**Kick-off: classroom robot car base**

The regional education authority is tendering for a four-wheel-drive robot car chassis for its secondary schools. Pupils add a controller and sensors and program it. We expect 2,000 a year.

**Driving**
- Carries 1.36 kg, spread over the top, indoors on level floors.
- Reaches at least 0.5 m/s with that load at nominal voltage.
- Turns round on the spot, laden, inside a 320 mm circle, because the lessons use mazes.
- Drives for 1.5 hours on a charge, the pupils' own electronics not counted.
- At least 10 mm of clearance under the body, for cable covers.

**Size and mass**
- Fits the schools' storage boxes: 220 mm long, 250 mm wide and 85 mm high inside.
- At most 1.7 kg ready to run, without load.

**What it must mate with**
- Arduino Uno R3 and Mega boards, on their own hole patterns.
- A standard hobby servo on top: body 40 x 20 mm, fixing holes on 48.5 x 10 mm.
- 6 V nominal supply, which the schools' servos use.
- The schools' 12 V adaptors, with 5.5 x 2.1 mm plugs. Charging takes at most 16 hours and ends by itself.
- One plug that can't be put in wrongly gives the pupil's controller its power and a serial line to the drives.

**Use and repair**
- A switch within reach stops every drive.
- Pupils will hold wheels still and drive into walls at full speed. Neither may put the car out of action.
- No leads outside, and no edge that cuts a hand.
- Staff change the battery with one hand tool, leaving the wheels on.
- Any wheel or drive spare fits any corner.
- Pupils can tell the front from across the room.

Rooms are dry and dusty, at 10 to 35 °C. Processes and suppliers are open.

The designer's answer:

**Turning four driven wheels on the spot**

The maze decides the drive. Steered front wheels can't turn the car on the spot, so I fix all four and drive the two sides at different speeds. The price is scrub: in a spin every tyre is dragged sideways, and that sets the motor torque.

I expect about 1.5 kg for the car. With 1.36 kg on top that is 28 N, or 7 N a wheel. At a friction of 0.8 a tyre can hold 5.6 N. With a 96 mm wheelbase and a 194 mm track, the part of it along the wheel is 5.6 x sin(atan(48/97)) = 2.5 N. At a 34 mm radius that is 0.085 N m, and rolling drag of 5% adds 0.012. A 25 mm gearmotor with a 34:1 spur gearbox is rated at 0.09 N m and stalls at 0.35. For scrub alone, a 120 mm wheelbase would need 0.10 N m, so the wheels stay close together. One motor a side, coupled to both wheels, would need 0.19 N m with the drag. I take four motors, which also makes all corners alike.

The motor turns at 160 rpm at 6 V. A 60 mm wheel would only just reach 0.5 m/s without load. A 68 mm wheel gives π x 0.068 x 160/60 = 0.57 m/s.

**A body that opens upward**

The obvious body is two flat plates on spacers. Here the spacers would be 58 mm tall, the motors would need four brackets, and the leads would lie open at the sides. I fold two shells from 1 mm stainless 304 instead. The lower one is nose, belly and tail in one strip. The upper one is the deck with both side walls.

The motors could hang on the side walls, but then they and their leads would come away with the lid. So I fold a flange up from each side of the belly, just inside the wall, and screw two gearboxes to it. The M3 x 6 screws pass 1 mm of sheet and enter 5 mm; the gearbox allows 6. A flange standing alone would lean: two wheels at 7 N and 22 mm give 308 N mm on an 82 mm root, about 0.3° at axle height from its own bending, and more as the belly gives. Three side screws therefore tie each flange to its wall. I estimate under 0.1° then, still to be tested.

The walls have a fork behind each wheel, 7.5 mm wide over the motor's 7 mm boss. The forks come to rest on the upper motor screws' heads, which can take the deck load at 3.3 N each. Ten M3 side screws in 4 mm holes close the body. With them out, the shell lifts off past the wheels.

For the deck I count only a 60 mm strip between the walls, with the whole load in the middle. 13.3 N x 152 mm / 4 = 505 N mm, over a section modulus of 10 mm³, is 51 MPa, with about 1 mm of sag. Two millimetres of steel would add some 0.7 kg and break the mass limit. Aluminium of 1.5 mm would be as stiff and lighter, but the limit is met without it, and brushed stainless needs no coating.

At 2,000 a year I laser-cut and fold; the many deck openings then need no press tool. Folding shifts holes, so the clinch holes in the lower shell are drilled afterwards in a jig that locates on the motor holes. Brushing breaks the cut edges.

The nose leans forward and carries two gold-anodised aluminium fittings. They mark the front, and they stand about 4 mm ahead of the folded edge, so they meet a flat wall first.

**Wheels on a 4 mm shaft**

The wheel overhangs two bronze bushes, so I sink its nave and keep the hub short. In a spin, the shaft where its flat begins sees 7 N x 17.8 mm plus 5 N of side force x 34 mm, or 295 N mm. Over the flatted section's 5.2 mm³ that is 57 MPa, reversed at every turn. Doubled for the notch at the flat it is 114 MPa, against a fatigue limit of some 260 for annealed 420 stainless steel.

The hub is turned from 12 mm brass hexagon bar. A set screw holds it on the shaft's flat, the hexagon drives the rim, and an M4 screw clamps the rim on. Rims are injection moulded in ABS. Tyres are moulded rubber over a foam ring, glued at the beads. A rubber cap covers each wheel screw and prises out.

**Power, charging and rough handling**

Five AA NiMH cells give 6 V and 2 Ah. Lithium would be lighter but needs closer charge control; NiMH takes a small steady current. A 0.19 A source with a 14-hour timer puts back 2.7 Ah. The pack measures 51 x 73 mm and lies on the belly between the motor pairs, where the gearboxes leave 71 mm. A folded strap with a foam pad holds it.

One board above the pack carries four MOSFET bridges, the charger, a small controller and a bought 5 V converter for the pupils' own controller. Each motor has a resettable fuse that holds 0.75 A and trips by 1.5 A; a held wheel draws about 1.7 A. On the floor a laden wheel slips at 5.6 N x 34 mm = 0.19 N m, well before it stalls.

The switch, charging socket and keyed five-pin controller socket sit in the tail and end just short of the deck's rear edge. Motor leads run inside to keyed plugs. No lead crosses to the upper shell.

**Building and opening it**

Clinch nuts and standoffs go into the lower shell first, then nose fittings and tail sockets, motors, battery, board and plugs, all in the open shell. Hubs and wheels follow, and the upper shell comes last. Side, board and strap screws all take a 2 mm key. The front upper side screws lie only 1.9 mm from the tyre's edge, measured from the screw's axis, so the key must be straight and slim.

**Against the brief**

- Payload: met by calculation in the deck (51 MPa; 304 yields at about 205) and the shafts (57 MPa). I have no load rating for the gearboxes' bushes, so their life is to be tested.
- Speed: not shown yet. Rolling drag of 5% costs about 3%, leaving 0.55 m/s, but tyres that sink by 3 mm could bring it down to 0.50. Their rolling radius under load has to be measured.
- Turning: the circle is met at under 275 mm. The torque is missed for long spins: at a friction of 0.8, scrub and drag take 0.097 N m against the rated 0.09. At 1.0 a wheel needs 0.118 N m and 0.81 A, above the motor's rating and the fuse's holding current. Short spins on grippy floors must therefore be tested with the program's current limit; long ones need a stronger motor, since that limit leaves only 0.09 N m.
- Running time: four motors at 0.3 A give 2/1.2 = 1.7 hours. To be tested.
- Clearance: 13 mm before the tyres sink under load. They may sink by 3 mm, which is to be tested.
- Box: met, 194.5 x 220 x 73 mm in 220 x 250 x 85.
- Mass: met. My nominal figure is 1.35 kg; the pieces add up to about 1.5, against 1.7 allowed.
- Uno, Mega and servo holes: met, with four of the Mega's six holes. The servo has 33 mm from deck top to board, less the board's components; to be tried with the schools' servo.
- 6 V supply: met at the pack, 5 x 1.2 V; the servos get a diode's drop less.
- Charging: met, 14 hours from the 12 V adaptor, ended by the timer.
- Controller plug: missed in part. The power is there. The keyed socket gives the battery's 6 V less a diode's drop for the servos, but an Uno or Mega can't run on that: its 5 V pin bears 5.5 V at most, and its own regulator wants 7 V. The step-up/down converter on the driver board therefore gives it 5 V on a second pin. That leaves no pin for programming the board, which is done at pads on it with the upper shell off. The board's program, which the serial line relies on, has still to be written.
- Stop switch: met, it cuts all drives. There is no brake, so at 5% drag the car coasts up to 0.57²/(2 x 0.05 x 9.81) = 0.33 m.
- Held wheel: to be tested, since the stall current is only just above the fuse's trip current.
- Wall impact: to be tested for the blow, missed for pushing on. 2.86 kg at 0.57 m/s brings 0.46 J into a 1 mm nose. If the car pushes on, each slipping wheel draws 0.2 + 1.8 x 0.19/0.35 = 1.2 A, between its fuse's holding and trip currents. All four draw 4.7 A, above the 4 A of the pack's own resettable fuse. The motors' heating and the fuses' recovery are to be tested too. The board's program is therefore to limit each motor to its rated 0.67 A, also when a wheel is held, and to allow 0.9 A for at most 3 s in any 20, which is about one and a half turns on the spot. All four then draw 2.7 A, or 3.6 A in a short spin, below the pack's 4 A. The pupils' servos and controller can add 1.1 and 0.5 A, though, which makes 4.3 A, or 5.2 A in a short spin. Both exceed the 4 A of the pack's fuse, so it must be larger, or the program must hold the motors back further. At 35 °C resettable fuses hold some 15% less, so the motors' fuses have to be sized again too. Pushing on stays missed until that program is written. The limit leaves 0.09 N m for long spins, too little even at a friction of 0.8.
- Leads: met for the car's own. The cable from the tail socket to a controller on the deck does run outside. Some of it will show wherever the socket sits: is that acceptable to the schools? Edges: to be tested by hand.
- Battery change: met with one straight 2 mm key, which passes the front tyres with only 0.7 mm to spare. The board must come off first.
- Spares: met, all corners share every piece. The leads are tied to one side of the motor, so a wired spare is turned by half a turn to suit two of the corners.
- Visible front: to be tested. The gold fittings mark it, but are only 18 mm across.

Two weak spots remain. Without suspension, an uneven floor can lift a wheel. The slots and seams let dust in, and the rooms are dusty: covers for them have to be worked out before release.

design.py (build123d, millimetres) builds the pieces and their assembly, and ends with product, the parts list, where each made piece names the folder of its shop programs. Its other words: bodies: what moves as one, the first standing still; joins: how the copies of a body hold; joints: a tree, each at 0 in the pose drawn; holds_by: the pair that keeps a setting, or hand, or load; flexible: thin and springy; rolls: how it runs on the floor; cables: drawn only; order: each copy with the way it comes from, and how far; show: about six seconds of the product at work; along: threaded on before the wire is fixed; in_place: wound, tied or threaded where it sits; carries: the load of its use; yearly: how many are made in a year; spec: the ratings, loads, sizes and flows of such a product; drives: what moves each axis; tools: tool points with their payload. Part 1 of 2:

FILE: design.py
"""Four-wheel-drive skid-steer robot chassis: two folded stainless shells, four gearmotors, four road wheels.

The nose points to -x, so the left side is -y. The origin lies on the floor, midway between the wheels.
"""
import math

from build123d import *


# Axes
TYRE_D, TYRE_W = 68, 26  # over the side walls' bulge; 25 at the rim
WHEELBASE, TRACK = 96, 194
AXLE_Z = TYRE_D / 2

# Sheet metal
SHEET, BEND_R = 1, 1
BEND_OUT = BEND_R + SHEET
M3, M4, M6 = 3, 4, 6
M3_CLEAR, M4_CLEAR, M6_CLEAR = 3.4, 4.5, 6.6
M3_CAP_D = 5.5  # an ISO 4762 head
CLINCH_HOLE = 4.2  # for self-clinching nuts and standoffs; drilled in a jig after folding, so that the folds don't shift them

# Upper shell: deck and side walls. It carries no motor and no lead, and lifts off with the wheels on
BODY_W, DECK_Z, BELLY_Z = 154, 73, 13
WALL_IN = BODY_W / 2 - SHEET
DECK_FLAT = BODY_W / 2 - BEND_OUT
DECK_FRONT, DECK_REAR, DECK_FRONT_W, WALL_FRONT = -87, 95, 108, -67
EAR_X, EAR_Z, NOTCH_X = 93, 65, 89  # the walls' ears under the deck's rear corners
CHEEK = (94, 44)  # the walls' rear corner, which guards the switch and the sockets
SERVO_X, SERVO_WINDOW, SERVO_HOLES = -36, (41, 20.5), (48.5, 10)  # standard hobby servo
SERVO_SLOT, SERVO_SLOT_Y = (46, 4.5), 20
CABLE_SLOTS, CABLE_SLOT_W = [(-6, -61, 40), (13, 61, 50)], 10  # x, y, length
EDGE_SLOT_W = M3_CLEAR
FRONT_SLOT_X, FRONT_SLOT_L, FRONT_SLOT_PITCH = -81, 32, 35
REAR_SLOT_X, REAR_SLOT_L, REAR_SLOT_PITCH = 87, 44, 48
CORNER_SLOT_IN, CORNER_SLOT_L = 5.5, 23
CORNER_HOLES, CORNER_HOLE_PITCH = (-60, 51), 4.7
DECK_HOLE_D = M3_CLEAR
SENSOR_HOLE_X, SENSOR_HOLE_PITCH, SENSOR_HOLE_D = -66, 4.5, 2.5
MODULE_HOLES = [(3, 24), (9, 38), (77, 24)]  # each on both sides
SPARE_HOLES = [(29, 46), (77, 37)]
ARDUINO_AT = (80, -49)  # the board's corner by its power jack; its length runs along y
ARDUINO_HOLES = [(13.97, 2.54), (15.24, 50.8), (66.04, 7.62), (66.04, 35.56)]  # Arduino Uno R3 and Mega: along and across the board
PANEL_HOLES = [(72, -61, 12), (52, -61, 8), (33, -61, 6), (76, 59, 12), (61, 59, 7)]  # x, y, diameter
WALL_SLOT_AT, WALL_SLOT = (-74, 41), (20, 7)
SIDE_HOLE_D = 4  # leaves the side screws 0.5 each way
FORK_W, FORK_MOUTH_W, FORK_THROAT_Z = 7.5, 18, 21  # behind each wheel: it slides down over the motor's boss and stops on the upper motor screw

# Lower shell: corners (x, z) of its outer face, from the nose's top edge round to the tail's
NOSE_LINE = [(-66, 70), (-96, 57), (-85, 28), (-44, BELLY_Z)]
TAIL_LINE = [(44, BELLY_Z), (82, 27), (90, 67)]  # it ends low enough for nuts under the deck's rear slots
CORNERS = NOSE_LINE + TAIL_LINE
BONNET, NOSE, CHIN, BELLY, RAMP, TAIL = range(6)  # its panels
SEAM, SHELL_PLAY = 0.5, 0.3  # from a side wall to the panels' edges, and to the tabs and flanges; the side screws draw the play shut
LOWER_W, TAB_OUT = 2 * (WALL_IN - SEAM), WALL_IN - SHELL_PLAY
TAB_W, TAB_H, TAB_HOLE_H, TAB_CORNER_R, RELIEF_W = 14, 11, 5.5, 3, 1
BELLY_SCREW_X = 14

# Motor flanges: one folded up from each side of the belly, with a lip that leads the side wall in
FLANGE_ROOT_L, FLANGE_L, FLANGE_TOP_Z, FLANGE_CORNER_R = 82, 122, 48, 10
FLANGE_HEEL_Z, FLANGE_KNEE_Z = 17, 25  # its ends rise clear of chin and ramp
FLANGE_WINDOW, FLANGE_WINDOW_Z, FLANGE_WINDOW_R = (40, 12), 30.5, 5
FLANGE_SCREW_Z = 42.5  # between the tyres: it ties the flange's top to the wall, against the wheels' overhang
GUIDE_L, GUIDE_H, GUIDE_ANGLE = 64, 6, 30
MOTOR_Y = TAB_OUT - SHEET  # the gearboxes' faces

# Nose fittings
FITTING_Y, FITTING_UP, FITTING_D, FITTING_H = 48.5, 1, 18, 7  # FITTING_UP: above the middle of the nose
FITTING_BAND_H, FITTING_DOME_D, FITTING_TOP_D, FITTING_DOME_R = 2, 17.2, 12, 10
FITTING_BORE, FITTING_FLOOR = 10.4, 1
SCALLOPS, SCALLOP_D, SCALLOP_R, SCALLOP_Z = 6, 4, 8.2, 3

# Gearmotor, 25 mm, 34:1
GEARBOX_D, GEARBOX_L, GEARBOX_PLATE, CAN_D, CAN_L = 25, 21, 2, 24.4, 30.8
BOSS_D, BOSS_H, BOSS_HOLE = 7, 2.5, 7.2
MOTOR_SCREW_PITCH, MOTOR_THREAD_L = 17, 6
SHAFT_D, SHAFT_L, FLAT_L, FLAT_OVER, SHAFT_PLAY = 4, 12.5, 8, 3.5, 0.03
MOTOR_TAG, MOTOR_TAG_PITCH = (0.5, 2, 4.5), 18.3
MOTOR_L = GEARBOX_L + CAN_L

# Leads
THIN_LEAD, THICK_LEAD, LEAD_PITCH, LEAD_BEND_R = 1.5, 2, 1.6, 5  # 0.34 and 1 mm2
LEAD_R = (CAN_D + THIN_LEAD) / 2  # where a motor's leads lie on its can
TIE_Y, TIE_W, TIE_T, TIE_HEAD = 28, 2.5, 1, (3.6, 5, 4.7)
RISE_Y = 37  # past the tie, the motor leads rise here

# Hub, from 12 mm hexagon bar (the model-car wheel drive)
HUB_AF, HUB_L, HUB_COLLAR_D, HUB_COLLAR_L, HUB_BORE_L = 12, 14, 11, 7.5, 7.9
HUB_SCREW_Z, SET_SCREW_L, HUB_CHAMFER, HUB_MOUTH = 4, 4, 0.5, 0.3
HUB_END_D = 11.6  # the hexagon's corners are turned off to this

# Rim: z = 0 is the tyre's middle, +z outward
RIM_D, RIM_W, SEAT_D, FLANGE_T = 53, 25, 50, 1.5
LIP_R, LEDGE_R, LEDGE_Z, BARREL_R = 24.3, 23.2, 11.2, 23.6
SPOKES, SPOKE_HUB_W, SPOKE_RIM_W, KNEE_R, SPOKE_ARC_R = 10, 2.3, 4.4, 20, 36
SPOKE_BACK_Z, LAND, DRAFT, ROOT_R = 9.3, 0.3, 1.5, 0.5
NAVE_R, NAVE_Z, RECESS_D, CAP_Z = 7, 3, 11, 1.5
NAVE_BOSS_R, NAVE_BOSS_Z = 8.7, -3
SCREW_SEAT_Z, SOCKET_FLOOR_Z, SOCKET_END_Z, SOCKET_AF = -1.9, -3.5, -9, 12.2
SEAT_CORNER_R = 0.3

# Centre cap: a rubber plug that grips by a ring, and is prised out to reach the wheel screw
CAP_D = 10.7
CAP_NOTCH_W, CAP_NOTCH_R = 2.5, 3.8  # lets a screwdriver's blade under its top
CAP_H, CAP_T, CAP_BORE, CAP_RING_D, CAP_RING_Z, CAP_RING_W = 2.8, 1.2, 8.4, 11.5, 0.8, 0.4

# Tyre
TYRE_WALL, BEAD_Z, BEAD_STRETCH, BEAD_TOE = 2.5, 9, 0.25, 0.4  # the beads are stretched onto the seat
SHOULDER_R, SHOULDER_Z, CROWN_DROP = 32.2, 12.4, 0.2
GROOVE_W, GROOVE_DEPTH, MID_GROOVE_Z, SIDE_GROOVE_Z = 0.8, 0.9, 1.7, 8.5
TREAD_PITCHES, TREAD_SLANT, TREAD_STAGGER, SIPES = 12, 22, 6, 36
INSERT_D, INSERT_BORE, INSERT_W = TYRE_D - 2 * TYRE_WALL, 48, 16  # a length of foam tube, stretched onto the seat


# Battery: five AA NiMH cells in a sleeve, strapped to the belly
CELL_D, CELLS, PACK_L = 14.6, 5, 51
PACK_W, PACK_Z = CELLS * CELL_D, BELLY_Z + SHEET
PAD, PAD_CORNER_R, PAD_SQUEEZE = (20, 64, 6), 2, 2
STRAP_W, STRAP_PLAY, STRAP_SCREW_Y, STRAP_POST_H, STRAP_LIP_W, STRAP_LIP_H = 24, 0.5, 52, 6, 16, 11
STRAP_TOP_Z = PACK_Z + CELL_D + PAD[2] - PAD_SQUEEZE + SHEET
STRAP_FOOT_Z = BELLY_Z + STRAP_POST_H
STRAP_LEG_Y, STRAP_LIP_X = PACK_W / 2 + STRAP_PLAY + SHEET, PACK_L / 2 + STRAP_PLAY + SHEET  # outer faces
STRAP_END_Y = STRAP_SCREW_Y + 6  # the feet have round holes, to seat all round on the M3 standoffs that the 1 mm belly takes

# Driver board over the battery
BOARD, BOARD_T, BOARD_CORNER_R, BOARD_HOLES, BOARD_HOLE_D, BOARD_POST_H = (62, 96), 1.6, 3, (52, 86), 3.2, 25
BOARD_Z = BELLY_Z + BOARD_POST_H
# JST wire-to-board series: pitch, pin, board hole, body past the end pins, body behind and before the pins, base, wall, mated height
JST = {"XH": (2.5, 0.64, 1.0, 2.45, 3.4, 2.35, 2, 7, 9.8), "VH": (3.96, 1.14, 1.7, 1.95, 4.8, 3.7, 3.2, 9.4, 16.5)}
SOCKET_X, MOTOR_SOCKET_Y, INLET_Y, CHARGER_Y = 26.5, 21, -41, 43
# Sockets: series, poles, x, y, angle
SOCKETS = {
    "front left": ("XH", 2, -SOCKET_X, -MOTOR_SOCKET_Y, 90), "rear left": ("XH", 2, SOCKET_X, -MOTOR_SOCKET_Y, 90),
    "front right": ("XH", 2, -SOCKET_X, MOTOR_SOCKET_Y, -90), "rear right": ("XH", 2, SOCKET_X, MOTOR_SOCKET_Y, -90),
    "battery": ("VH", 2, -16, INLET_Y, 180), "switch": ("VH", 3, 14, INLET_Y, 0), "charge": ("XH", 3, 16, CHARGER_Y, 0), "link": ("XH", 5, SOCKET_X, 0, 90),
}

# 5 V converter for the user's controller: a module on a pin header, behind the servo
CONVERTER_AT, CONVERTER, CONVERTER_H = (4, 0), (17, 12, 1), 2.5  # CONVERTER_H: from the driver board to the module's own
CONVERTER_PINS, CONVERTER_PITCH, CONVERTER_PIN_X, CONVERTER_PIN_D, CONVERTER_HOLE = 4, 2.54, -7, 0.64, 1

# Main switch (21 x 15 rocker), charging socket (5.5 x 2.1 barrel, M8) and the user's link (GX12-5) in the tail
SWITCH_Y, SWITCH_RIM, SWITCH_CUT, SWITCH_DEPTH, SWITCH_TILT = -36, (21, 15, 2), (19.2, 13), 12.5, 10
SWITCH_TAG, SWITCH_TAG_X = (0.8, 4.8, 7.5), (0, 7)
JACK_Y, JACK_D, JACK_HOLE, JACK_L, JACK_TAG_X = 36, 8, 8.2, 9, 2.2
JACK_TAG = (0.4, 2, 4)
LINK_D, LINK_HOLE, LINK_BORE, LINK_FLANGE, LINK_KEY, LINK_NUT = 12, 12.2, 9.6, (15, 2), (2.2, 1.2), (14, 2)
LINK_FRONT, LINK_BACK, LINK_CUP, LINK_PINS, LINK_PIN_D, LINK_PIN_CIRCLE, LINK_GRIP = 9.5, 6.5, 3.5, 5, 0.9, 5.4, 0.04
CONTROLS_UP = -4  # from the middle of the tail: all three stay behind the deck's rear edge

# Wheels: x and y signs, the spokes' angle and the tread's
WHEELS = {"front left": (-1, -1, -12, 22), "rear left": (1, -1, 8, 9), "front right": (-1, 1, 0, 0), "rear right": (1, 1, 0, 0)}

UP = (Align.CENTER, Align.CENTER, Align.MIN)
DOWN = (Align.CENTER, Align.CENTER, Align.MAX)
SIDES = (-1, 1)


def panel_length(panel):
    return math.dist(CORNERS[panel], CORNERS[panel + 1])


def panel_plane(panel):
    """The middle of a panel's outer face: x runs on toward the tail, y across, z into the body."""
    a, b = (Vector(x, 0, z) for x, z in CORNERS[panel:panel + 2])
    way = (b - a).normalized()
    return Plane((a + b) / 2, x_dir=way, z_dir=(-way.Z, 0, way.X))


def fold_angle(corner):
    return panel_plane(corner - 1).x_dir.get_angle(panel_plane(corner).x_dir)


# Tabs: panel, and place along it
TABS = [(BONNET, (TAB_W - panel_length(BONNET)) / 2), (TAIL, (panel_length(TAIL) - TAB_W) / 2)]
FLANGE_SCREWS = [*[(s * BELLY_SCREW_X, BELLY_Z + TAB_HOLE_H) for s in SIDES], (0, FLANGE_SCREW_Z)]
AXLES = [(s * WHEELBASE / 2, AXLE_Z) for s in SIDES]


def tab_screw(panel, along):
    at = panel_plane(panel).from_local_coords((along, 0, TAB_HOLE_H))
    return at.X, at.Z


def z_on_panel(panel, x):
    (x0, z0), (x1, z1) = CORNERS[panel:panel + 2]
    return z0 + (z1 - z0) * (x - x0) / (x1 - x0)


def near(sketch, points):
    """The sketch's vertices that lie at these points."""
    return [v for v in sketch.vertices() if any(math.dist((v.X, v.Y), p) < 0.01 for p in points)]


def deck_sketch():
    tips = [(DECK_FRONT, s * DECK_FRONT_W / 2) for s in SIDES]
    tip, root = Vector(*tips[1]), Vector(WALL_FRONT, DECK_FLAT)
    along = (root - tip).normalized()
    slant = math.degrees(math.atan2(along.Y, along.X))
    slot = (tip + root) / 2 + Vector(along.Y, -along.X) * CORNER_SLOT_IN
    with BuildSketch() as deck:
        Polygon(tips[0], (WALL_FRONT, -DECK_FLAT), (DECK_REAR, -DECK_FLAT), (DECK_REAR, DECK_FLAT), (WALL_FRONT, DECK_FLAT), tips[1], align=None)
        fillet(near(deck, tips), 3)
        with Locations((SERVO_X, 0)):
            RectangleRounded(*SERVO_WINDOW, 0.5, mode=Mode.SUBTRACT)
            with GridLocations(*SERVO_HOLES, 2, 2):
                Circle(DECK_HOLE_D / 2, mode=Mode.SUBTRACT)
            with GridLocations(0, 2 * SERVO_SLOT_Y, 1, 2):
                SlotOverall(*SERVO_SLOT, mode=Mode.SUBTRACT)
        for x, y, length in CABLE_SLOTS:
            with Locations((x, y)):
                SlotOverall(length, CABLE_SLOT_W, mode=Mode.SUBTRACT)
        for x, length, pitch in ((FRONT_SLOT_X, FRONT_SLOT_L, FRONT_SLOT_PITCH), (REAR_SLOT_X, REAR_SLOT_L, REAR_SLOT_PITCH)):
            with Locations((x, 0)), GridLocations(0, pitch, 1, 3):
                SlotOverall(length, EDGE_SLOT_W, rotation=90, mode=Mode.SUBTRACT)
        for s in SIDES:
            with Locations(Location((slot.X, s * slot.Y), s * slant)):
                SlotOverall(CORNER_SLOT_L, EDGE_SLOT_W, mode=Mode.SUBTRACT)
            with Locations(Location((CORNER_HOLES[0], s * CORNER_HOLES[1]), s * slant)), GridLocations(CORNER_HOLE_PITCH, 0, 3, 1):
                Circle(DECK_HOLE_D / 2, mode=Mode.SUBTRACT)
        with Locations((SENSOR_HOLE_X, 0)), GridLocations(0, SENSOR_HOLE_PITCH, 1, 3):
            Circle(SENSOR_HOLE_D / 2, mode=Mode.SUBTRACT)
        with Locations(*[(x, s * y) for x, y in MODULE_HOLES for s in SIDES], *SPARE_HOLES):
            Circle(DECK_HOLE_D / 2, mode=Mode.SUBTRACT)
        with Locations(Location(ARDUINO_AT, 90)), Locations(*ARDUINO_HOLES):
            Circle(DECK_HOLE_D / 2, mode=Mode.SUBTRACT)
        for x, y, d in PANEL_HOLES:
            with Locations((x, y)):
                Circle(d / 2, mode=Mode.SUBTRACT)
    return deck.sketch


def wall_sketch():
    """A side wall below its bend, in x and z."""
    top, stop = DECK_Z - BEND_OUT, AXLE_Z + (MOTOR_SCREW_PITCH + M3_CAP_D) / 2
    step, notch, ear = (WALL_FRONT, z_on_panel(BONNET, WALL_FRONT)), (NOTCH_X, EAR_Z), (EAR_X, EAR_Z)
    with BuildSketch() as wall:
        Polygon((WALL_FRONT, top), step, *CORNERS[1:-1], CHEEK, notch, ear, (DECK_REAR, top), align=None)
        with Locations(*[(x, 0) for x, _ in AXLES]):  # the forks
            SlotOverall(2 * stop, FORK_W, rotation=90, mode=Mode.SUBTRACT)
            Polygon((-FORK_MOUTH_W / 2, BELLY_Z - 1), (FORK_MOUTH_W / 2, BELLY_Z - 1), (FORK_W / 2, FORK_THROAT_Z), (-FORK_W / 2, FORK_THROAT_Z), align=None, mode=Mode.SUBTRACT)
        fillet([v for v in wall.vertices() if v.Y < AXLE_Z] + near(wall, [CORNERS[1], CHEEK, ear]), BEND_OUT)
        fillet(near(wall, [step, notch]), SHEET / 2)
        with Locations(WALL_SLOT_AT):
            SlotOverall(*WALL_SLOT, mode=Mode.SUBTRACT)
        with Locations(*[tab_screw(*tab) for tab in TABS], *FLANGE_SCREWS):
            Circle(SIDE_HOLE_D / 2, mode=Mode.SUBTRACT)
    return wall.sketch


def bend_sketch(u, v, way_u, way_v):
    """The section of a square bend whose outer faces would meet at (u, v); the corner points along the two signs."""
    with BuildSketch() as bend:
        with Locations((u - way_u * BEND_OUT, v - way_v * BEND_OUT)):
            Circle(BEND_OUT)
            Circle(BEND_R, mode=Mode.SUBTRACT)
        with Locations((u - way_u * BEND_OUT / 2, v - way_v * BEND_OUT / 2)):
            Rectangle(BEND_OUT, BEND_OUT, mode=Mode.INTERSECT)
    return bend.sketch


def make_upper_shell():
    deck, wall = deck_sketch(), wall_sketch()
    bends = [bend_sketch(s * BODY_W / 2, DECK_Z, s, 1) for s in SIDES]
    with BuildPart() as shell:
        with BuildSketch(Plane.XY.offset(DECK_Z)):
            add(deck)
        extrude(amount=-SHEET)
        with BuildSketch(Plane.YZ.offset(WALL_FRONT)):
            add(bends)
        extrude(amount=DECK_REAR - WALL_FRONT)
        with BuildSketch(Plane.XZ.offset(WALL_IN), Plane.XZ.offset(-BODY_W / 2)):
            add(wall)
        extrude(amount=SHEET)
    return shell.part


def panel_openings(panel, pilot=None):
    """What is cut out of one panel of the lower shell, in the panel's own plane. pilot: the size of the clinch holes before they are drilled."""
    root = TAB_OUT - BEND_OUT
    with BuildSketch() as cuts:
        for along, width in [(0, FLANGE_ROOT_L)] if panel == BELLY else [(a, TAB_W) for p, a in TABS if p == panel]:
            with Locations((along, 0)):
                with GridLocations(0, 2 * root + TAB_H, 1, 2):  # room for the bends of tabs and flanges, with a relief on each side
                    Rectangle(width, TAB_H)
                with GridLocations(width + RELIEF_W, 2 * TAB_OUT, 2, 2):
                    SlotOverall(2 * (BEND_OUT + RELIEF_W), RELIEF_W, rotation=90)
        if panel == NOSE:
            with Locations((-FITTING_UP, 0)), GridLocations(0, 2 * FITTING_Y, 1, 2):
                Circle(M6_CLEAR / 2)
        if panel == BELLY:
            with GridLocations(*BOARD_HOLES, 2, 2):
                Circle((pilot or CLINCH_HOLE) / 2)
            with GridLocations(0, 2 * STRAP_SCREW_Y, 1, 2):
                Circle((pilot or CLINCH_HOLE) / 2)
        if panel == TAIL:
            with Locations((CONTROLS_UP, SWITCH_Y)):
                Rectangle(*SWITCH_CUT, rotation=90)
            with Locations((CONTROLS_UP, 0)):
                Circle(LINK_HOLE / 2)
            with Locations((CONTROLS_UP, JACK_Y)):
                Circle(JACK_HOLE / 2)
    return cuts.sketch


def tab_sketch(clinch_hole=CLINCH_HOLE):
    """A tab beyond its bend; its y is the height over the panel's outer face."""
    with BuildSketch() as tab:
        with Locations((0, BEND_OUT)):
            Rectangle(TAB_W, TAB_H - BEND_OUT, align=(Align.CENTER, Align.MIN))
        fillet(tab.vertices().group_by(Axis.Y)[-1], TAB_CORNER_R)
        with Locations((0, TAB_HOLE_H)):
            Circle(clinch_hole / 2, mode=Mode.SUBTRACT)
    return tab.sketch


def flange_sketch(clinch_hole=CLINCH_HOLE):
    """A motor flange between its two bends, in x and z."""
    half = [(FLANGE_ROOT_L / 2, BELLY_Z + BEND_OUT), (FLANGE_ROOT_L / 2, FLANGE_HEEL_Z), (FLANGE_L / 2, FLANGE_KNEE_Z), (FLANGE_L / 2, FLANGE_TOP_Z)]
    with BuildSketch() as flange:
        Polygon(*half, *[(-x, z) for x, z in half[::-1]], align=None)
        fillet(near(flange, [(s * x, z) for x, z in half[2:] for s in SIDES]), FLANGE_CORNER_R)
        fillet(near(flange, [(s * half[1][0], FLANGE_HEEL_Z) for s in SIDES]), BEND_OUT)
        with Locations((0, FLANGE_WINDOW_Z)):
            RectangleRounded(*FLANGE_WINDOW, FLANGE_WINDOW_R, mode=Mode.SUBTRACT)
        with Locations(*FLANGE_SCREWS):
            Circle(clinch_hole / 2, mode=Mode.SUBTRACT)
        with Locations(*AXLES):  # the face of a 25 mm gearmotor
            Circle(BOSS_HOLE / 2, mode=Mode.SUBTRACT)
            with GridLocations(0, MOTOR_SCREW_PITCH, 1, 2):
                Circle(M3_CLEAR / 2, mode=Mode.SUBTRACT)
    return flange.sketch


def guide_sketch():
    """A flange's lip beyond its bend."""
    with BuildSketch() as guide:
        Rectangle(GUIDE_L, GUIDE_H, align=(Align.CENTER, Align.MIN))
        fillet(guide.vertices().group_by(Axis.Y)[-1], TAB_CORNER_R)
    return guide.sketch


def make_lower_shell():
    inward = [panel_plane(p).z_dir for p in range(len(CORNERS) - 1)]
    mitres = [inward[0], *((a + b) / (1 + a.dot(b)) for a, b in zip(inward, inward[1:])), inward[-1]]
    inner = [(x + SHEET * m.X, z + SHEET * m.Z) for (x, z), m in zip(CORNERS, mitres)]
    openings = {p: panel_openings(p) for p in (BONNET, NOSE, BELLY, TAIL)}
    leaf, bend, plate, lip = tab_sketch(), bend_sketch(-TAB_OUT, 0, -1, -1), flange_sketch(), guide_sketch()
    with BuildPart() as tab:
        with BuildSketch(Plane.YZ):
            add(bend)
        extrude(amount=TAB_W / 2, both=True)
        with BuildSketch(Plane.XZ.offset(TAB_OUT)):
            add(leaf)
        extrude(amount=-SHEET)
    crease = Axis((0, BEND_OUT - TAB_OUT, FLANGE_TOP_Z), (-1, 0, 0))
    with BuildPart() as flange:
        with BuildSketch(Plane.YZ), Locations((0, BELLY_Z)):
            add(bend)
        extrude(amount=FLANGE_ROOT_L / 2, both=True)
        with BuildSketch(Plane.XZ.offset(TAB_OUT)):
            add(plate)
        extrude(amount=-SHEET)
        with BuildSketch(Plane.XY.offset(FLANGE_TOP_Z)), Locations((0, SHEET / 2 - TAB_OUT)):
            Rectangle(GUIDE_L, SHEET)
        revolve(axis=crease, revolution_arc=GUIDE_ANGLE)
        with BuildSketch(Plane(crease.position, x_dir=(1, 0, 0), z_dir=Vector(0, -1, 0).rotate(Axis.X, -GUIDE_ANGLE)).offset(BEND_R)):
            add(lip)
        extrude(amount=SHEET)
    with BuildPart() as shell:
        with BuildSketch(Plane.XZ) as section:
            Polygon(*CORNERS, *inner[::-1], align=None)
            fillet(near(section, CORNERS[1:-1]), BEND_OUT)
            fillet(near(section, inner[1:-1]), BEND_R)
        extrude(amount=LOWER_W / 2, both=True)
        for panel, cuts in openings.items():
            with BuildSketch(panel_plane(panel)):
                add(cuts)
            extrude(amount=SHEET, mode=Mode.SUBTRACT)
        with Locations(*[panel_plane(p).location * Location((along, 0), turn) for p, along in TABS for turn in (0, 180)]):
            add(tab.part)
        with PolarLocations(0, 2):
            add(flange.part)
    return shell.part


def make_nose_fitting():
    with BuildPart() as fitting:
        with BuildSketch(Plane.XZ):
            with BuildLine():
                dome = RadiusArc((FITTING_DOME_D / 2, FITTING_BAND_H), (FITTING_TOP_D / 2, FITTING_H), -FITTING_DOME_R)
                Polyline(dome @ 1, (0, FITTING_H), (0, 0), (FITTING_D / 2, 0), (FITTING_D / 2, FITTING_BAND_H), dome @ 0)
            make_face()
        revolve(axis=Axis.Z)
        with Locations((0, 0, FITTING_H)):  # takes an ISO 4762 M6 head flush
            CounterBoreHole(M6_CLEAR / 2, FITTING_BORE / 2, FITTING_H - FITTING_FLOOR)
        with Locations((0, 0, SCALLOP_Z)), PolarLocations(SCALLOP_R, SCALLOPS):
            Cylinder(SCALLOP_D / 2, FITTING_H, align=UP, mode=Mode.SUBTRACT)
    return fitting.part


def make_hub():
    """z = 0 is the end toward the motor; the set screw stands along +x."""
    corner = HUB_AF / math.sqrt(3)
    lead = corner - HUB_END_D / 2
    with BuildPart() as hub:
        with BuildSketch():
            RegularPolygon(HUB_AF / 2, 6, major_radius=False)
        extrude(amount=HUB_L)
        with BuildSketch(Plane.XZ):
            Polygon((SHAFT_D / 2 + HUB_MOUTH, 0), (HUB_COLLAR_D / 2 - HUB_CHAMFER, 0), (HUB_COLLAR_D / 2, HUB_CHAMFER), (HUB_COLLAR_D / 2, HUB_COLLAR_L),
                    (corner + 1, HUB_COLLAR_L), (corner + 1, HUB_L - lead - 1), (HUB_END_D / 2, HUB_L), (M4 / 2, HUB_L), (SHAFT_D / 2, HUB_MOUTH), align=None)
        revolve(axis=Axis.Z, mode=Mode.INTERSECT)
        with BuildSketch(Plane.YZ):
            with Locations((0, HUB_SCREW_Z)):
                Circle(M3 / 2)
        extrude(amount=HUB_AF, mode=Mode.SUBTRACT)
    return hub.part


# The back of the spokes, where the two halves of the rim's mould meet
SPOKE_BACK = [(NAVE_BOSS_R - 0.5, NAVE_BOSS_Z), (NAVE_BOSS_R + 0.5, NAVE_BOSS_Z), (KNEE_R + 0.5, SPOKE_BACK_Z), (LIP_R + 0.3, SPOKE_BACK_Z)]


def make_rim():
    face, seat = RIM_W / 2, SEAT_D / 2
    flange, depth = face - FLANGE_T, face - SOCKET_FLOOR_Z
    hub_w, rim_w = (w / 2 + depth * math.tan(math.radians(DRAFT)) for w in (SPOKE_HUB_W, SPOKE_RIM_W))  # half widths at the back
    with BuildPart() as rim:
        with BuildSketch(Plane.XY.offset(SOCKET_FLOOR_Z)), PolarLocations(0, SPOKES):
            Polygon((RECESS_D / 2 + 0.5, -hub_w), (RIM_D / 2, -rim_w), (RIM_D / 2, rim_w), (RECESS_D / 2 + 0.5, hub_w), align=None)
        extrude(amount=depth + 1, taper=DRAFT)
        with BuildSketch(Plane.YZ):  # the spokes are flat at the lip, then dive to the nave
            with BuildLine():
                dive = RadiusArc((KNEE_R, face), (NAVE_R - 0.2, NAVE_Z - 0.4), -SPOKE_ARC_R)
                Polyline(dive @ 1, (NAVE_R - 0.5, NAVE_BOSS_Z), *SPOKE_BACK[1:], (SPOKE_BACK[-1][0], face), dive @ 0)
            make_face()
        revolve(axis=Axis.Z, mode=Mode.INTERSECT)
        with BuildSketch(Plane.YZ) as section:
            Polygon((LIP_R, face), (LIP_R - 0.1, LEDGE_Z + 0.5), (LEDGE_R + 0.1, LEDGE_Z), (LEDGE_R, SPOKE_BACK_Z + LAND), (LEDGE_R, SPOKE_BACK_Z - LAND),
                    (BARREL_R, -face), (RIM_D / 2, -face), (RIM_D / 2, -flange - 0.1), (seat, -flange), (seat, flange), (RIM_D / 2, flange + 0.1),
                    (RIM_D / 2, face - 0.3), (RIM_D / 2 - 0.3, face), align=None)  # barrel
            Polygon((NAVE_R, NAVE_Z), (RECESS_D / 2 + 0.3, NAVE_Z), (RECESS_D / 2, CAP_Z), (RECESS_D / 2, SCREW_SEAT_Z), (M4_CLEAR / 2, SCREW_SEAT_Z),
                    (M4_CLEAR / 2, SOCKET_END_Z), (NAVE_BOSS_R - 0.2, SOCKET_END_Z), (NAVE_BOSS_R, NAVE_BOSS_Z - LAND), (NAVE_BOSS_R, NAVE_BOSS_Z + LAND),
                    (NAVE_R + 0.3, 0.3), align=None)  # nave
            fillet(near(section, [(seat, -flange), (seat, flange), (LIP_R - 0.1, LEDGE_Z + 0.5)]), ROOT_R)
            fillet(near(section, [(RECESS_D / 2, SCREW_SEAT_Z)]), SEAT_CORNER_R)
        revolve(axis=Axis.Z)
        for play, length, taper in ((0.04, SOCKET_FLOOR_Z - SOCKET_END_Z, 0.5), (0.45, 0.6, 45)):  # 12 mm hexagon wheel drive, and its lead-in
            with BuildSketch(Plane.XY.offset(SOCKET_END_Z)):
                RegularPolygon(SOCKET_AF / 2 + play, 6, major_radius=False)
            extrude(amount=length, taper=taper, mode=Mode.SUBTRACT)
    return rim.part


def make_centre_cap():
    """z = 0 is the end of its skirt; its ceiling stops on the wheel screw's head."""
    ring, body, ceiling = CAP_RING_D / 2, CAP_D / 2, CAP_H - CAP_T
    with BuildPart() as cap:
        with BuildSketch(Plane.XZ):
            Polygon((CAP_BORE / 2 + 0.1, 0), (body, 0), (ring, CAP_RING_Z), (ring, CAP_RING_Z + CAP_RING_W), (body, CAP_RING_Z + 2 * CAP_RING_W),
                    (body, CAP_H), (0, CAP_H), (0, ceiling), (CAP_BORE / 2, ceiling), align=None)
        revolve(axis=Axis.Z)
        with Locations((CAP_NOTCH_R, 0, ceiling)):
            Box(CAP_D, CAP_NOTCH_W, CAP_H, align=(Align.MIN, Align.CENTER, Align.MIN), mode=Mode.SUBTRACT)
    return cap.part


def make_tyre():
    crown, seat, flange = TYRE_D / 2, SEAT_D / 2, RIM_W / 2 - FLANGE_T
    floor, inside, bulge = crown - GROOVE_DEPTH, crown - TYRE_WALL, (RIM_D / 2 + SHOULDER_R) / 2
    (m0, m1), (s0, s1) = ((z - GROOVE_W / 2, z + GROOVE_W / 2) for z in (MID_GROOVE_Z, SIDE_GROOVE_Z))
    middle, block = (MID_GROOVE_Z + SIDE_GROOVE_Z) / 2, (SIDE_GROOVE_Z - MID_GROOVE_Z) / math.cos(math.radians(TREAD_SLANT))
    pitch, lag = 360 / TREAD_PITCHES, math.degrees((SIDE_GROOVE_Z - middle) * math.tan(math.radians(TREAD_SLANT)) / crown)
    with BuildPart() as grooves:  # the outer half of the tread
        for start, count, length, shift in ((0, TREAD_PITCHES, block, 0), (pitch / 2, TREAD_PITCHES // 2, 0.75 * block, 0.125 * block), (1.5 * pitch, TREAD_PITCHES // 2, 0.45 * block, 0)):
            with PolarLocations(floor + 0.1, count, start - TREAD_STAGGER), Locations(Location((0, 0, middle), (TREAD_SLANT, 0, 0))), Locations((0, 0, shift)):
                Box(2, GROOVE_W, length, align=(Align.MIN, Align.CENTER, Align.CENTER))
        for k in range(3):  # every third sipe runs on from a cross groove
            with PolarLocations(SHOULDER_R + 0.3, SIPES // 3, k * 360 / SIPES - TREAD_STAGGER - lag), Locations(Location((0, 0, SHOULDER_Z - 1.3), (0, -22, 0))), Locations((0, 0, 2)):
                Box(2, GROOVE_W, 3 if k else 4.7, align=(Align.MIN, Align.CENTER, Align.MAX))
    with BuildPart() as tyre:
        with BuildSketch(Plane.XZ):
            with BuildLine():
                side = ThreePointArc((RIM_D / 2 + 0.2, RIM_W / 2 - 0.4), (bulge, TYRE_W / 2), (SHOULDER_R, SHOULDER_Z))
                shoulder = RadiusArc(side @ 1, (crown - CROWN_DROP, s1), 5)
                Polyline(shoulder @ 1, (floor, s1), (floor, s0), (crown - CROWN_DROP, s0), (crown, m1), (floor, m1), (floor, m0), (crown, m0), (crown, 0), (inside, 0), (inside, BEAD_Z - 1))
                lining = RadiusArc((inside, BEAD_Z - 1), (bulge - 0.3, TYRE_W / 2 - TYRE_WALL), -TYRE_WALL)
                Polyline(lining @ 1, (seat - BEAD_STRETCH + BEAD_TOE, BEAD_Z - BEAD_TOE), (seat - BEAD_STRETCH, BEAD_Z), (seat - BEAD_STRETCH, flange - ROOT_R),
                         (seat + ROOT_R, flange), (RIM_D / 2 + 0.1, flange + 0.1), side @ 0)
            make_face()
            mirror(about=Plane.XZ)
        revolve(axis=Axis.Z)
        with Locations(Location(), Rotation(180, 0, 0)):  # the inner half is the same, turned over
            add(grooves.part, mode=Mode.SUBTRACT)
    return tyre.part


def make_tyre_insert():
    with BuildPart() as insert:
        with BuildSketch():
            Circle(INSERT_D / 2)
            Circle(INSERT_BORE / 2, mode=Mode.SUBTRACT)
        extrude(amount=INSERT_W / 2, both=True)
    return insert.part


def strap_top_sketch():
    """The strap's flat top: a cross, with a leg at each end in y and a lip at each end in x."""
    with BuildSketch() as top:
        Rectangle(STRAP_W, 2 * (STRAP_LEG_Y - BEND_OUT))
        Rectangle(2 * (STRAP_LIP_X - BEND_OUT), STRAP_LIP_W)
        fillet(near(top, [(a * STRAP_W / 2, b * STRAP_LIP_W / 2) for a in SIDES for b in SIDES]), TAB_CORNER_R)
    return top.sketch


def make_battery_strap():
    top, leg_in = strap_top_sketch(), STRAP_LEG_Y - SHEET
    knees = [bend_sketch(STRAP_LEG_Y, STRAP_TOP_Z, 1, 1), bend_sketch(leg_in, STRAP_FOOT_Z, -1, -1)]
    lip_bend = bend_sketch(STRAP_LIP_X, STRAP_TOP_Z, 1, 1)
    with BuildPart() as strap:
        with BuildSketch(Plane.YZ):  # a leg and its foot
            add(knees)
            with Locations((leg_in, STRAP_FOOT_Z + BEND_OUT)):
                Rectangle(SHEET, STRAP_TOP_Z - STRAP_FOOT_Z - 2 * BEND_OUT, align=Align.MIN)
            with Locations((leg_in + BEND_OUT, STRAP_FOOT_Z)):
                Rectangle(STRAP_END_Y - leg_in - BEND_OUT, SHEET, align=Align.MIN)
        extrude(amount=STRAP_W / 2, both=True)
        fillet(strap.edges().filter_by(Axis.Z).group_by(Axis.Y)[-1], TAB_CORNER_R)
        with BuildSketch(Plane.XY.offset(STRAP_FOOT_Z)), Locations((0, STRAP_SCREW_Y)):
            Circle(M3_CLEAR / 2)
        extrude(amount=SHEET, mode=Mode.SUBTRACT)
        mirror(about=Plane.XZ)
        with BuildSketch(Plane.XY.offset(STRAP_TOP_Z)):
            add(top)
        extrude(amount=-SHEET)
        with BuildSketch(Plane.XZ):  # the lips
            add(lip_bend)
            with Locations((STRAP_LIP_X, STRAP_TOP_Z - BEND_OUT)):
                Rectangle(SHEET, STRAP_LIP_H - BEND_OUT, align=Align.MAX)
            mirror(about=Plane.YZ)
        extrude(amount=STRAP_LIP_W / 2, both=True)
        fillet(strap.edges().filter_by(Axis.X).filter_by_position(Axis.Z, STRAP_TOP_Z - STRAP_LIP_H - 0.01, STRAP_TOP_Z - STRAP_LIP_H + 0.01), TAB_CORNER_R)
    return strap.part


def make_battery_pad():
    with BuildPart() as pad:
        with BuildSketch():
            RectangleRounded(*PAD[:2], PAD_CORNER_R)
        extrude(amount=PAD[2])
    return pad.part


def socket_place(name):
    _, _, x, y, angle = SOCKETS[name]
    return Location((x, y, BOARD_Z + BOARD_T), angle)


def pole(name, number, height=0):
    """A point over one pole of a socket, measured up from the board."""
    series, poles = SOCKETS[name][:2]
    return (socket_place(name) * Pos((number - (poles + 1) / 2) * JST[series][0], 0, height)).position


def make_driver_board():
    with BuildPart() as board:
        with BuildSketch():
            RectangleRounded(*BOARD, BOARD_CORNER_R)
            with GridLocations(*BOARD_HOLES, 2, 2):
                Circle(BOARD_HOLE_D / 2, mode=Mode.SUBTRACT)
            for name, (series, poles, *_) in SOCKETS.items():
                with Locations(*[(pole(name, n + 1).X, pole(name, n + 1).Y) for n in range(poles)]):
                    Circle(JST[series][2] / 2, mode=Mode.SUBTRACT)
            with Locations((CONVERTER_AT[0] + CONVERTER_PIN_X, CONVERTER_AT[1])), GridLocations(0, CONVERTER_PITCH, 1, CONVERTER_PINS):
                Circle(CONVERTER_HOLE / 2, mode=Mode.SUBTRACT)
        extrude(amount=BOARD_T)
    return board.part


# Bought parts

def make_gearmotor():
    """The gearbox's face is z = 0 and the shaft points to +z; the screws and the tags lie along y."""
    with BuildPart() as motor:
        Cylinder(GEARBOX_D / 2 - 0.1, GEARBOX_L, align=DOWN)
        with Locations((0, 0, 0), (0, 0, GEARBOX_PLATE - GEARBOX_L)):
            Cylinder(GEARBOX_D / 2, GEARBOX_PLATE, align=DOWN)
        Cylinder(CAN_D / 2, MOTOR_L, align=DOWN)
        chamfer(motor.edges().group_by(Axis.Z)[0], 0.5)
        Cylinder(BOSS_D / 2, BOSS_H, align=UP)
        chamfer(motor.edges().group_by(Axis.Z)[-1], 0.3)
        with Locations((0, 0, BOSS_H)):  # the sintered bushes' bore
            Cylinder(SHAFT_D / 2 + 0.02, BOSS_H + GEARBOX_L - GEARBOX_PLATE, align=DOWN, mode=Mode.SUBTRACT)
        with GridLocations(0, MOTOR_SCREW_PITCH, 1, 2):
            Cylinder(M3 / 2, MOTOR_THREAD_L, align=DOWN, mode=Mode.SUBTRACT)
        with GridLocations(MOTOR_SCREW_PITCH, 0, 2, 1):  # the gearbox's own two sunk screws
            Cylinder(2, 0.3, align=DOWN, mode=Mode.SUBTRACT)
            Box(2.4, 0.6, 1.2, align=DOWN, mode=Mode.SUBTRACT)
            Box(0.6, 2.4, 1.2, align=DOWN, mode=Mode.SUBTRACT)
        with Locations((0, 0, -MOTOR_L)):
            Cylinder(3.1, 1.7, align=DOWN)  # rear bearing
            with GridLocations(0, MOTOR_TAG_PITCH, 1, 2):
                Box(*MOTOR_TAG, align=DOWN)
    return motor.part


def make_gearmotor_shaft():
    """Its flat faces +x."""
    with BuildPart() as shaft:
        with Locations((0, 0, SHAFT_L)):
            Cylinder((SHAFT_D - SHAFT_PLAY) / 2, SHAFT_L + GEARBOX_L - GEARBOX_PLATE - 0.1, align=DOWN)
        chamfer(shaft.edges().group_by(Axis.Z)[-1], 0.3)
        with Locations((FLAT_OVER - SHAFT_D / 2, 0, SHAFT_L)):
            Box(SHAFT_D, SHAFT_D, FLAT_L, align=(Align.MIN, Align.CENTER, Align.MAX), mode=Mode.SUBTRACT)
    return shaft.part


def make_motor_capacitor():
    """A ceramic disc whose two legs lie along y."""
    with BuildPart() as capacitor:
        Cylinder(2.5, 2)
        fillet(capacitor.edges().filter_by(GeomType.CIRCLE), 0.8)
        Cylinder(0.25, MOTOR_TAG_PITCH - MOTOR_TAG[1], rotation=(90, 0, 0))
    return capacitor.part


def make_lead_tie():
    """Closed round a motor's can, with the two leads under it at +x."""
    lean = math.acos((CAN_D - THIN_LEAD) / 2 / math.hypot(LEAD_R, LEAD_PITCH / 2)) + math.atan2(LEAD_PITCH / 2, LEAD_R)
    with BuildPart() as tie:
        for grow, mode in ((TIE_T, Mode.ADD), (0, Mode.SUBTRACT)):
            can, lead = CAN_D / 2 + grow, THIN_LEAD / 2 + grow
            with BuildSketch():
                with BuildLine():
                    back = CenterArc((0, 0), can, math.degrees(lean), 180 - math.degrees(lean))
                    corner = CenterArc((LEAD_R, LEAD_PITCH / 2), lead, 0, math.degrees(lean))
                    Line(corner @ 1, back @ 0)
                    Polyline(back @ 1, (LEAD_R + lead, 0), corner @ 0)
                make_face()
                mirror(about=Plane.XZ)
            extrude(amount=TIE_W / 2, both=True, mode=mode)
        with Locations((-CAN_D / 2, 0)):
            Box(*TIE_HEAD, align=(Align.MAX, Align.CENTER, Align.CENTER))
    return tie.part


def make_battery_pack():
    with BuildPart() as pack:
        with BuildSketch(Plane.YZ):
            with Locations((0, CELL_D / 2)):
                with GridLocations(CELL_D, 0, CELLS, 1):
                    Circle(CELL_D / 2)
                Rectangle(PACK_W - CELL_D, CELL_D - 2)  # the sleeve, shrunk between the cells
        extrude(amount=PACK_L / 2, both=True)
    return pack.part


def make_socket(series, poles):
    """Stands on the board at z = 0."""
    pitch, pin, _, past, behind, before, base, wall, _ = JST[series]
    length = (poles - 1) * pitch + 2 * past
    with BuildPart() as socket:
        with Locations((0, (before - behind) / 2)):
            Box(length, before + behind, wall if series == "XH" else base, align=UP)
            if series == "XH":  # a shroud, off centre to the pins so that the plug goes in one way only
                with Locations((0, 0, base)):
                    Box(length - 1.6, before + behind - 1.6, wall, align=UP, mode=Mode.SUBTRACT)
        if series == "VH":  # the locking wall
            with Locations((0, before - 0.6)):
                Box(length - 2, 1.2, wall, align=UP)
        with Locations((0, 0, -3.4)), GridLocations(pitch, 0, poles, 1):
            Cylinder(pin / 2, wall + 3, align=UP)
    return socket.part


def make_plug(series, poles):
    """In its socket's coordinates."""
    pitch, pin, _, past, behind, before, base, wall, mated = JST[series]
    length = (poles - 1) * pitch + 2 * past
    with BuildPart() as plug:
        if series == "XH":
            with Locations((0, (before - behind) / 2, base)):
                Box(length - 1.8, before + behind - 1.8, mated - base, align=UP)
            with Locations((0, (before - behind) / 2, mated)):
                Box(length, before + behind - 1.8, 1, align=DOWN)  # grip
        else:
            with Locations((0, (before - behind - 1.4) / 2, base)):
                Box(length, before + behind - 1.4, mated - base, align=UP)
            with Locations((0, before - 0.6, mated - 2)):
                Box(length - 4, 2, 4, align=DOWN)  # latch
        with Locations((0, 0, base)), GridLocations(pitch, 0, poles, 1):
            Cylinder(pin / 2, wall - base, align=UP, mode=Mode.SUBTRACT)
    return plug.part


def make_converter():
    """Stands on the board at z = 0."""
    with BuildPart() as converter:
        with Locations((CONVERTER_PIN_X, 0)):  # the header
            Box(2.5, CONVERTER_PINS * CONVERTER_PITCH, CONVERTER_H, align=UP)
        with Locations((0, 0, CONVERTER_H)):
            Box(*CONVERTER, align=UP)
        with Locations((1, 0, CONVERTER_H + CONVERTER[2])):  # its coil
            Box(5, 5, 2, align=UP)
        with Locations((CONVERTER_PIN_X, 0, -3)), GridLocations(0, CONVERTER_PITCH, 1, CONVERTER_PINS):
            Cylinder(CONVERTER_PIN_D / 2, 5, align=UP)
    return converter.part


def make_switch_housing():
    """The panel's outer face is z = 0."""
    (length, width), rim = SWITCH_CUT, SWITCH_RIM[2]
    with BuildPart() as housing:
        Box(*SWITCH_RIM, align=UP)
        fillet(housing.edges().filter_by(Axis.Z), 1)
        chamfer(housing.faces().sort_by(Axis.Z)[-1].edges(), 0.5)
        Box(length - 0.3, width - 0.3, SWITCH_DEPTH, align=DOWN)
        with BuildSketch(Plane.XZ):  # snap wedges
            end = length / 2 - 0.2
            Polygon((end, -0.8), (end + 0.75, -2.9), (end, -8), align=None)
            mirror(about=Plane.YZ)
        extrude(amount=2.8, both=True)
        with Locations((0, 0, -4.6)):
            Box(length - 2.3, width - 1.7, SWITCH_DEPTH, align=UP, mode=Mode.SUBTRACT)
        with Locations(Location((0, 0, rim / 2), (90, 0, 0))):
            Cylinder(0.65, width - 0.8, mode=Mode.SUBTRACT)
        with Locations(*[(x, 0, -SWITCH_DEPTH) for x in SWITCH_TAG_X]):
            Box(*SWITCH_TAG, align=DOWN)
    return housing.part


def make_switch_rocker():
    """Drawn off."""
    r, slope, top = SWITCH_CUT[0] / 2 - 1.3, math.tan(math.radians(SWITCH_TILT)), 1.3
    with BuildPart() as rocker:
        with BuildSketch(Plane.XZ):
            with Locations(Location((0, SWITCH_RIM[2] / 2), SWITCH_TILT)):
                Circle(r)
                Polygon((0, top), (-r, top + r * slope), (-r, -2), (r, -2), (r, top + r * slope), align=None, mode=Mode.INTERSECT)
        extrude(amount=SWITCH_CUT[1] / 2 - 1, both=True)
        with Locations(Location((0, 0, SWITCH_RIM[2] / 2), (90, 0, 0))):
            Cylinder(0.6, SWITCH_CUT[1] - 0.9)
    return rocker.part


def make_charge_jack():
    with BuildPart() as jack:
        Cylinder(5, 2, align=UP)
        chamfer(jack.edges().group_by(Axis.Z)[-1], 0.4)
        Cylinder(JACK_D / 2, JACK_L, align=DOWN)
        with BuildSketch(Plane.XY.offset(2)):
            Circle(2.85)
            Circle(1, mode=Mode.SUBTRACT)
        extrude(amount=-JACK_L, mode=Mode.SUBTRACT)
        with Locations((0, 0, -JACK_L)), GridLocations(2 * JACK_TAG_X, 0, 2, 1):
            Box(*JACK_TAG, align=DOWN)
    return jack.part


def link_pins():
    return PolarLocations(LINK_PIN_CIRCLE / 2, LINK_PINS, 180 / LINK_PINS)


def make_link_shell():
    """The panel's inner face is z = 0; the plug comes from +z, with its key at +x."""
    with BuildPart() as shell:
        with Locations((0, 0, -LINK_BACK)):
            Cylinder(LINK_D / 2, LINK_BACK + LINK_FRONT, align=UP)
        chamfer(shell.edges().group_by(Axis.Z)[-1], 0.4)
        Cylinder(LINK_FLANGE[0] / 2, LINK_FLANGE[1], align=DOWN)
        Hole(LINK_BORE / 2)
        with Locations((LINK_BORE / 2, 0)):
            Box(*LINK_KEY[::-1], LINK_FRONT, align=UP, mode=Mode.SUBTRACT)
    return shell.part


def make_link_insert():
    """With its pins and solder cups."""
    with BuildPart() as insert:
        with Locations((0, 0, -LINK_BACK)):
            Cylinder((LINK_BORE + LINK_GRIP) / 2, LINK_BACK + 1, align=UP)
        with Locations((0, 0, -LINK_BACK - LINK_CUP)), link_pins():
            Cylinder(LINK_PIN_D / 2, LINK_CUP + LINK_BACK + LINK_FRONT - 2, align=UP)
    return insert.part


def make_socket_screw(d, length, head_d, head_h, key, button=False):
    with BuildPart() as screw:
        with BuildSketch(Plane.XZ):
            with BuildLine():
                if button:
                    crown = RadiusArc((head_d / 2, 0.25), (0.6 * key, head_h), -0.6 * head_d)
                else:
                    crown = Line((head_d / 2, 0.92 * head_h), (0.45 * head_d, head_h))
                Polyline(crown @ 1, (0, head_h), (0, -length), (0.38 * d, -length), (d / 2, 0.12 * d - length), (d / 2, 0), (head_d / 2, 0), crown @ 0)
            make_face()
        revolve(axis=Axis.Z)
        with BuildSketch(Plane.XY.offset(head_h)):
            RegularPolygon(key / 2, 6, major_radius=False)
        extrude(amount=-0.6 * head_h, mode=Mode.SUBTRACT)
    return screw.part


def make_set_screw():
    with BuildPart() as screw:
        Cylinder(M3 / 2, SET_SCREW_L, align=DOWN)
        chamfer(screw.edges().group_by(Axis.Z)[0], 0.36)
        with BuildSketch():
            RegularPolygon(0.75, 6, major_radius=False)
        extrude(amount=-1.5, mode=Mode.SUBTRACT)
    return screw.part


def make_nut(d, flats, height, collar=0):
    with BuildPart() as nut:
        with BuildSketch():
            RegularPolygon(flats / 2, 6, major_radius=False)
        extrude(amount=height - collar)
        Cylinder(0.44 * flats, height, align=UP)
        Cylinder(d / 2, height, align=UP, mode=Mode.SUBTRACT)
    return nut.part


def make_clinch_nut():  # without its knurl and undercut
    with BuildPart() as nut:
        Cylinder(3.15, 1.5, align=UP)
        Cylinder(CLINCH_HOLE / 2, 0.9, align=DOWN)
        Hole(M3 / 2)
    return nut.part


def make_standoff(d, barrel, height):  # without the hexagon head that sinks flush into the sheet
    with BuildPart() as post:
        Cylinder(barrel / 2, height, align=UP)
        Hole(d / 2)
    return post.part


# Places

def facing_out(x, z, side, y, turn=0):
    """On the side wall at (x, z), y from the middle, with its own z pointing outward and its own y up."""
    return Location((x, side * y, z), (90, 90 + side * 90, turn))


def on_axle(name, y, turn=0):
    end, side = WHEELS[name][:2]
    return facing_out(end * WHEELBASE / 2, AXLE_Z, side, y, turn)


def on_wheel(name, z):
    return on_axle(name, TRACK / 2 + z, WHEELS[name][2])


def outside(panel, along, y, turn=0):
    """On a panel's outer face, with its own z pointing out of the body."""
    return panel_plane(panel).location * Location((along, y, 0), (0, 180, turn))

HUB_Z = SOCKET_FLOOR_Z - HUB_L
BOARD_POSTS = [(a * BOARD_HOLES[0] / 2, b * BOARD_HOLES[1] / 2) for a in SIDES for b in SIDES]
SIDE_SCREWS = [(x, z, side) for side in SIDES for x, z in [*[tab_screw(*tab) for tab in TABS], *FLANGE_SCREWS]]
SWITCH_AT, JACK_AT = outside(TAIL, CONTROLS_UP, SWITCH_Y, 90), outside(TAIL, CONTROLS_UP, JACK_Y, 90)
LINK_AT = outside(TAIL, CONTROLS_UP, 0, 180) * Pos(0, 0, -SHEET)
FITTINGS_AT = [outside(NOSE, -FITTING_UP, s * FITTING_Y) for s in SIDES]

if __name__ == "__main__":
    m3_screw = make_socket_screw(M3, 6, 5.7, 1.65, 2, button=True)
    m4_screw = make_socket_screw(M4, 6, 7.6, 2.2, 2.5, button=True)
    motor_screw = make_socket_screw(M3, 6, M3_CAP_D, 3, 2.5)
    fitting_screw = make_socket_screw(M6, 12, 10, 6, 5)
    fitting, lock_nut, clinch_nut, set_screw = make_nose_fitting(), make_nut(M6, 10, 7, 1.8), make_clinch_nut(), make_set_screw()
    motor, shaft, capacitor, hub = make_gearmotor(), make_gearmotor_shaft(), make_motor_capacitor(), make_hub()
    tie = make_lead_tie()
    rim, cap, tyre, insert = make_rim(), make_centre_cap(), make_tyre(), make_tyre_insert()
    board_post, strap_post = make_standoff(M3, CLINCH_HOLE, BOARD_POST_H), make_standoff(M3, CLINCH_HOLE, STRAP_POST_H)
    motor_socket, motor_plug = make_socket("XH", 2), make_plug("XH", 2)
    assembly = Compound(children=[
        Location() * make_lower_shell(),  # Lower shell-1
        Location() * make_upper_shell(),  # Upper shell-1
        *[facing_out(x, z, side, TAB_OUT - SHEET) * Rotation(180, 0, 0) * clinch_nut for x, z, side in SIDE_SCREWS],  # Clinch nut
        *[facing_out(x, z, side, BODY_W / 2) * m3_screw for x, z, side in SIDE_SCREWS],  # Side screw
        *[at * fitting for at in FITTINGS_AT],  # Nose fitting
        *[at * Pos(0, 0, FITTING_FLOOR) * fitting_screw for at in FITTINGS_AT],  # Fitting screw
        *[at * Location((0, 0, -SHEET), (180, 0, 0)) * lock_nut for at in FITTINGS_AT],  # Fitting lock nut
        *[on_axle(w, MOTOR_Y) * motor for w in WHEELS],  # Gearmotor
        *[on_wheel(w, MOTOR_Y - TRACK / 2) * shaft for w in WHEELS],  # Gearmotor shaft
        *[on_axle(w, MOTOR_Y - MOTOR_L - 3) * capacitor for w in WHEELS],  # Suppression capacitor
        *[on_axle(w, TIE_Y, 90 - 90 * end * side) * tie for w, (end, side, *_) in WHEELS.items()],  # Lead tie
        *[on_axle(w, TAB_OUT) * Pos(0, s * MOTOR_SCREW_PITCH / 2) * motor_screw for w in WHEELS for s in SIDES],  # Motor screw
        *[on_wheel(w, HUB_Z) * hub for w in WHEELS],  # Hub
        *[on_wheel(w, HUB_Z + HUB_SCREW_Z) * Location((FLAT_OVER - SHAFT_D / 2 + SET_SCREW_L, 0, 0), (0, 90, 0)) * set_screw for w in WHEELS],  # Set screw
        *[on_wheel(w, 0) * rim for w in WHEELS],  # Rim
        *[on_wheel(w, 0) * insert for w in WHEELS],  # Tyre insert
        *[on_axle(w, TRACK / 2, WHEELS[w][3]) * tyre for w in WHEELS],  # Tyre
        *[on_wheel(w, SCREW_SEAT_Z) * m4_screw for w in WHEELS],  # Wheel screw
        *[on_axle(w, TRACK / 2 + CAP_Z - CAP_H, 180) * cap for w in WHEELS],  # Centre cap
        *[Location((0, s * STRAP_SCREW_Y, BELLY_Z)) * strap_post for s in SIDES],  # Strap standoff
        Location((0, 0, PACK_Z)) * make_battery_pack(),  # Battery pack-1
        Location((0, 0, STRAP_TOP_Z - SHEET - PAD[2])) * make_battery_pad(),  # Battery pad-1
        Location() * make_battery_strap(),  # Battery strap-1
        *[Location((0, s * STRAP_SCREW_Y, STRAP_FOOT_Z + SHEET)) * m3_screw for s in SIDES],  # Strap screw
        *[Location((x, y, BELLY_Z)) * board_post for x, y in BOARD_POSTS],  # Board standoff
        Location((0, 0, BOARD_Z)) * make_driver_board(),  # Driver board-1
        *[Location((x, y, BOARD_Z + BOARD_T)) * m3_screw for x, y in BOARD_POSTS],  # Board screw
        *[socket_place(w) * motor_socket for w in WHEELS],  # Motor socket
        *[socket_place(w) * motor_plug for w in WHEELS],  # Motor plug
        socket_place("battery") * make_socket("VH", 2),  # Battery socket-1
        socket_place("battery") * make_plug("VH", 2),  # Battery plug-1
        socket_place("switch") * make_socket("VH", 3),  # Switch socket-1
        socket_place("switch") * make_plug("VH", 3),  # Switch plug-1
        socket_place("charge") * make_socket("XH", 3),  # Charge socket-1
        socket_place("charge") * make_plug("XH", 3),  # Charge plug-1
        socket_place("link") * make_socket("XH", LINK_PINS),  # Link socket-1
        socket_place("link") * make_plug("XH", LINK_PINS),  # Link plug-1
        Location((*CONVERTER_AT, BOARD_Z + BOARD_T)) * make_converter(),  # Converter-1
        SWITCH_AT * make_switch_housing(),  # Main switch-1
        SWITCH_AT * make_switch_rocker(),  # Main switch rocker-1
        JACK_AT * make_charge_jack(),  # Charge jack-1
        JACK_AT * Location((0, 0, -SHEET), (180, 0, 0)) * make_nut(JACK_D, 10, 2),  # Charge jack nut-1
        LINK_AT * make_link_shell(),  # Link connector-1
        LINK_AT * make_link_insert(),  # Link connector insert-1
        LINK_AT * Pos(0, 0, SHEET) * make_nut(LINK_D, *LINK_NUT),  # Link connector nut-1
    ])


def wire(d, colour, *points):
    """An insulated lead in the body, through points with their directions."""
    return {"d": d, "finish": f"{colour} plastic", "through": [["body", list(at), list(way)] for at, way in points]}


def into_plug(name, number):
    return pole(name, number, JST[SOCKETS[name][0]][-1]), (0, 0, -1)


def motor_lead(name, number):
    """From a tag round to the can's inner side, out under the tie, up, and over into its plug; the upper tag goes to pole 1."""
    end, side = WHEELS[name][:2]
    up, plug = 1 if number == 1 else -1, into_plug(name, number)
    x, tag_y = WHEELBASE / 2, MOTOR_Y - MOTOR_L - MOTOR_TAG[2]
    tag, low = Vector(x, tag_y, AXLE_Z + up * MOTOR_TAG_PITCH / 2), Vector(x - LEAD_R, tag_y, AXLE_Z + up * LEAD_PITCH / 2)
    rise, bend = Vector(low.X, RISE_Y - up * LEAD_PITCH / 2, plug[0].Z), LEAD_BEND_R + (1 - up) * LEAD_PITCH / 2
    span = Vector(abs(plug[0].X), abs(plug[0].Y), plug[0].Z) - rise
    points = [
        (tag, (0, -1, 0)), ((tag + low) / 2 - Vector(0, (tag - low).length / 2), (low - tag).normalized()), (low, (0, 1, 0)), ((low.X, rise.Y - bend, low.Z), (0, 1, 0)),
        ((low.X, rise.Y, low.Z + bend), Z_UP), (rise, Z_UP), (rise + span / 2 + Vector(0, 0, span.length / 2), span.normalized())]
    placed = [[(end * a, side * b, c) for a, b, c in point] for point in points]
    return wire(THIN_LEAD, "red" if number == 1 else "black", *placed, plug)


def battery_lead(number):
    """From the pack's side, clear of the strap's edge, round the board's edge and into its plug."""
    plug, z, r = into_plug("battery", number), PACK_Z + CELL_D / 2, 8
    x, y = plug[0].X, INLET_Y - 2 * r
    return wire(THICK_LEAD, "red" if number == 1 else "black", ((x - 3, -PACK_W / 2, z), (0, -1, 0)), ((x - 3, y, z + 2 * r), (0, 0, 1)), ((x, y, plug[0].Z), (0, 0, 1)),
                ((x, y + r, plug[0].Z + r), (0, 1, 0)), plug)
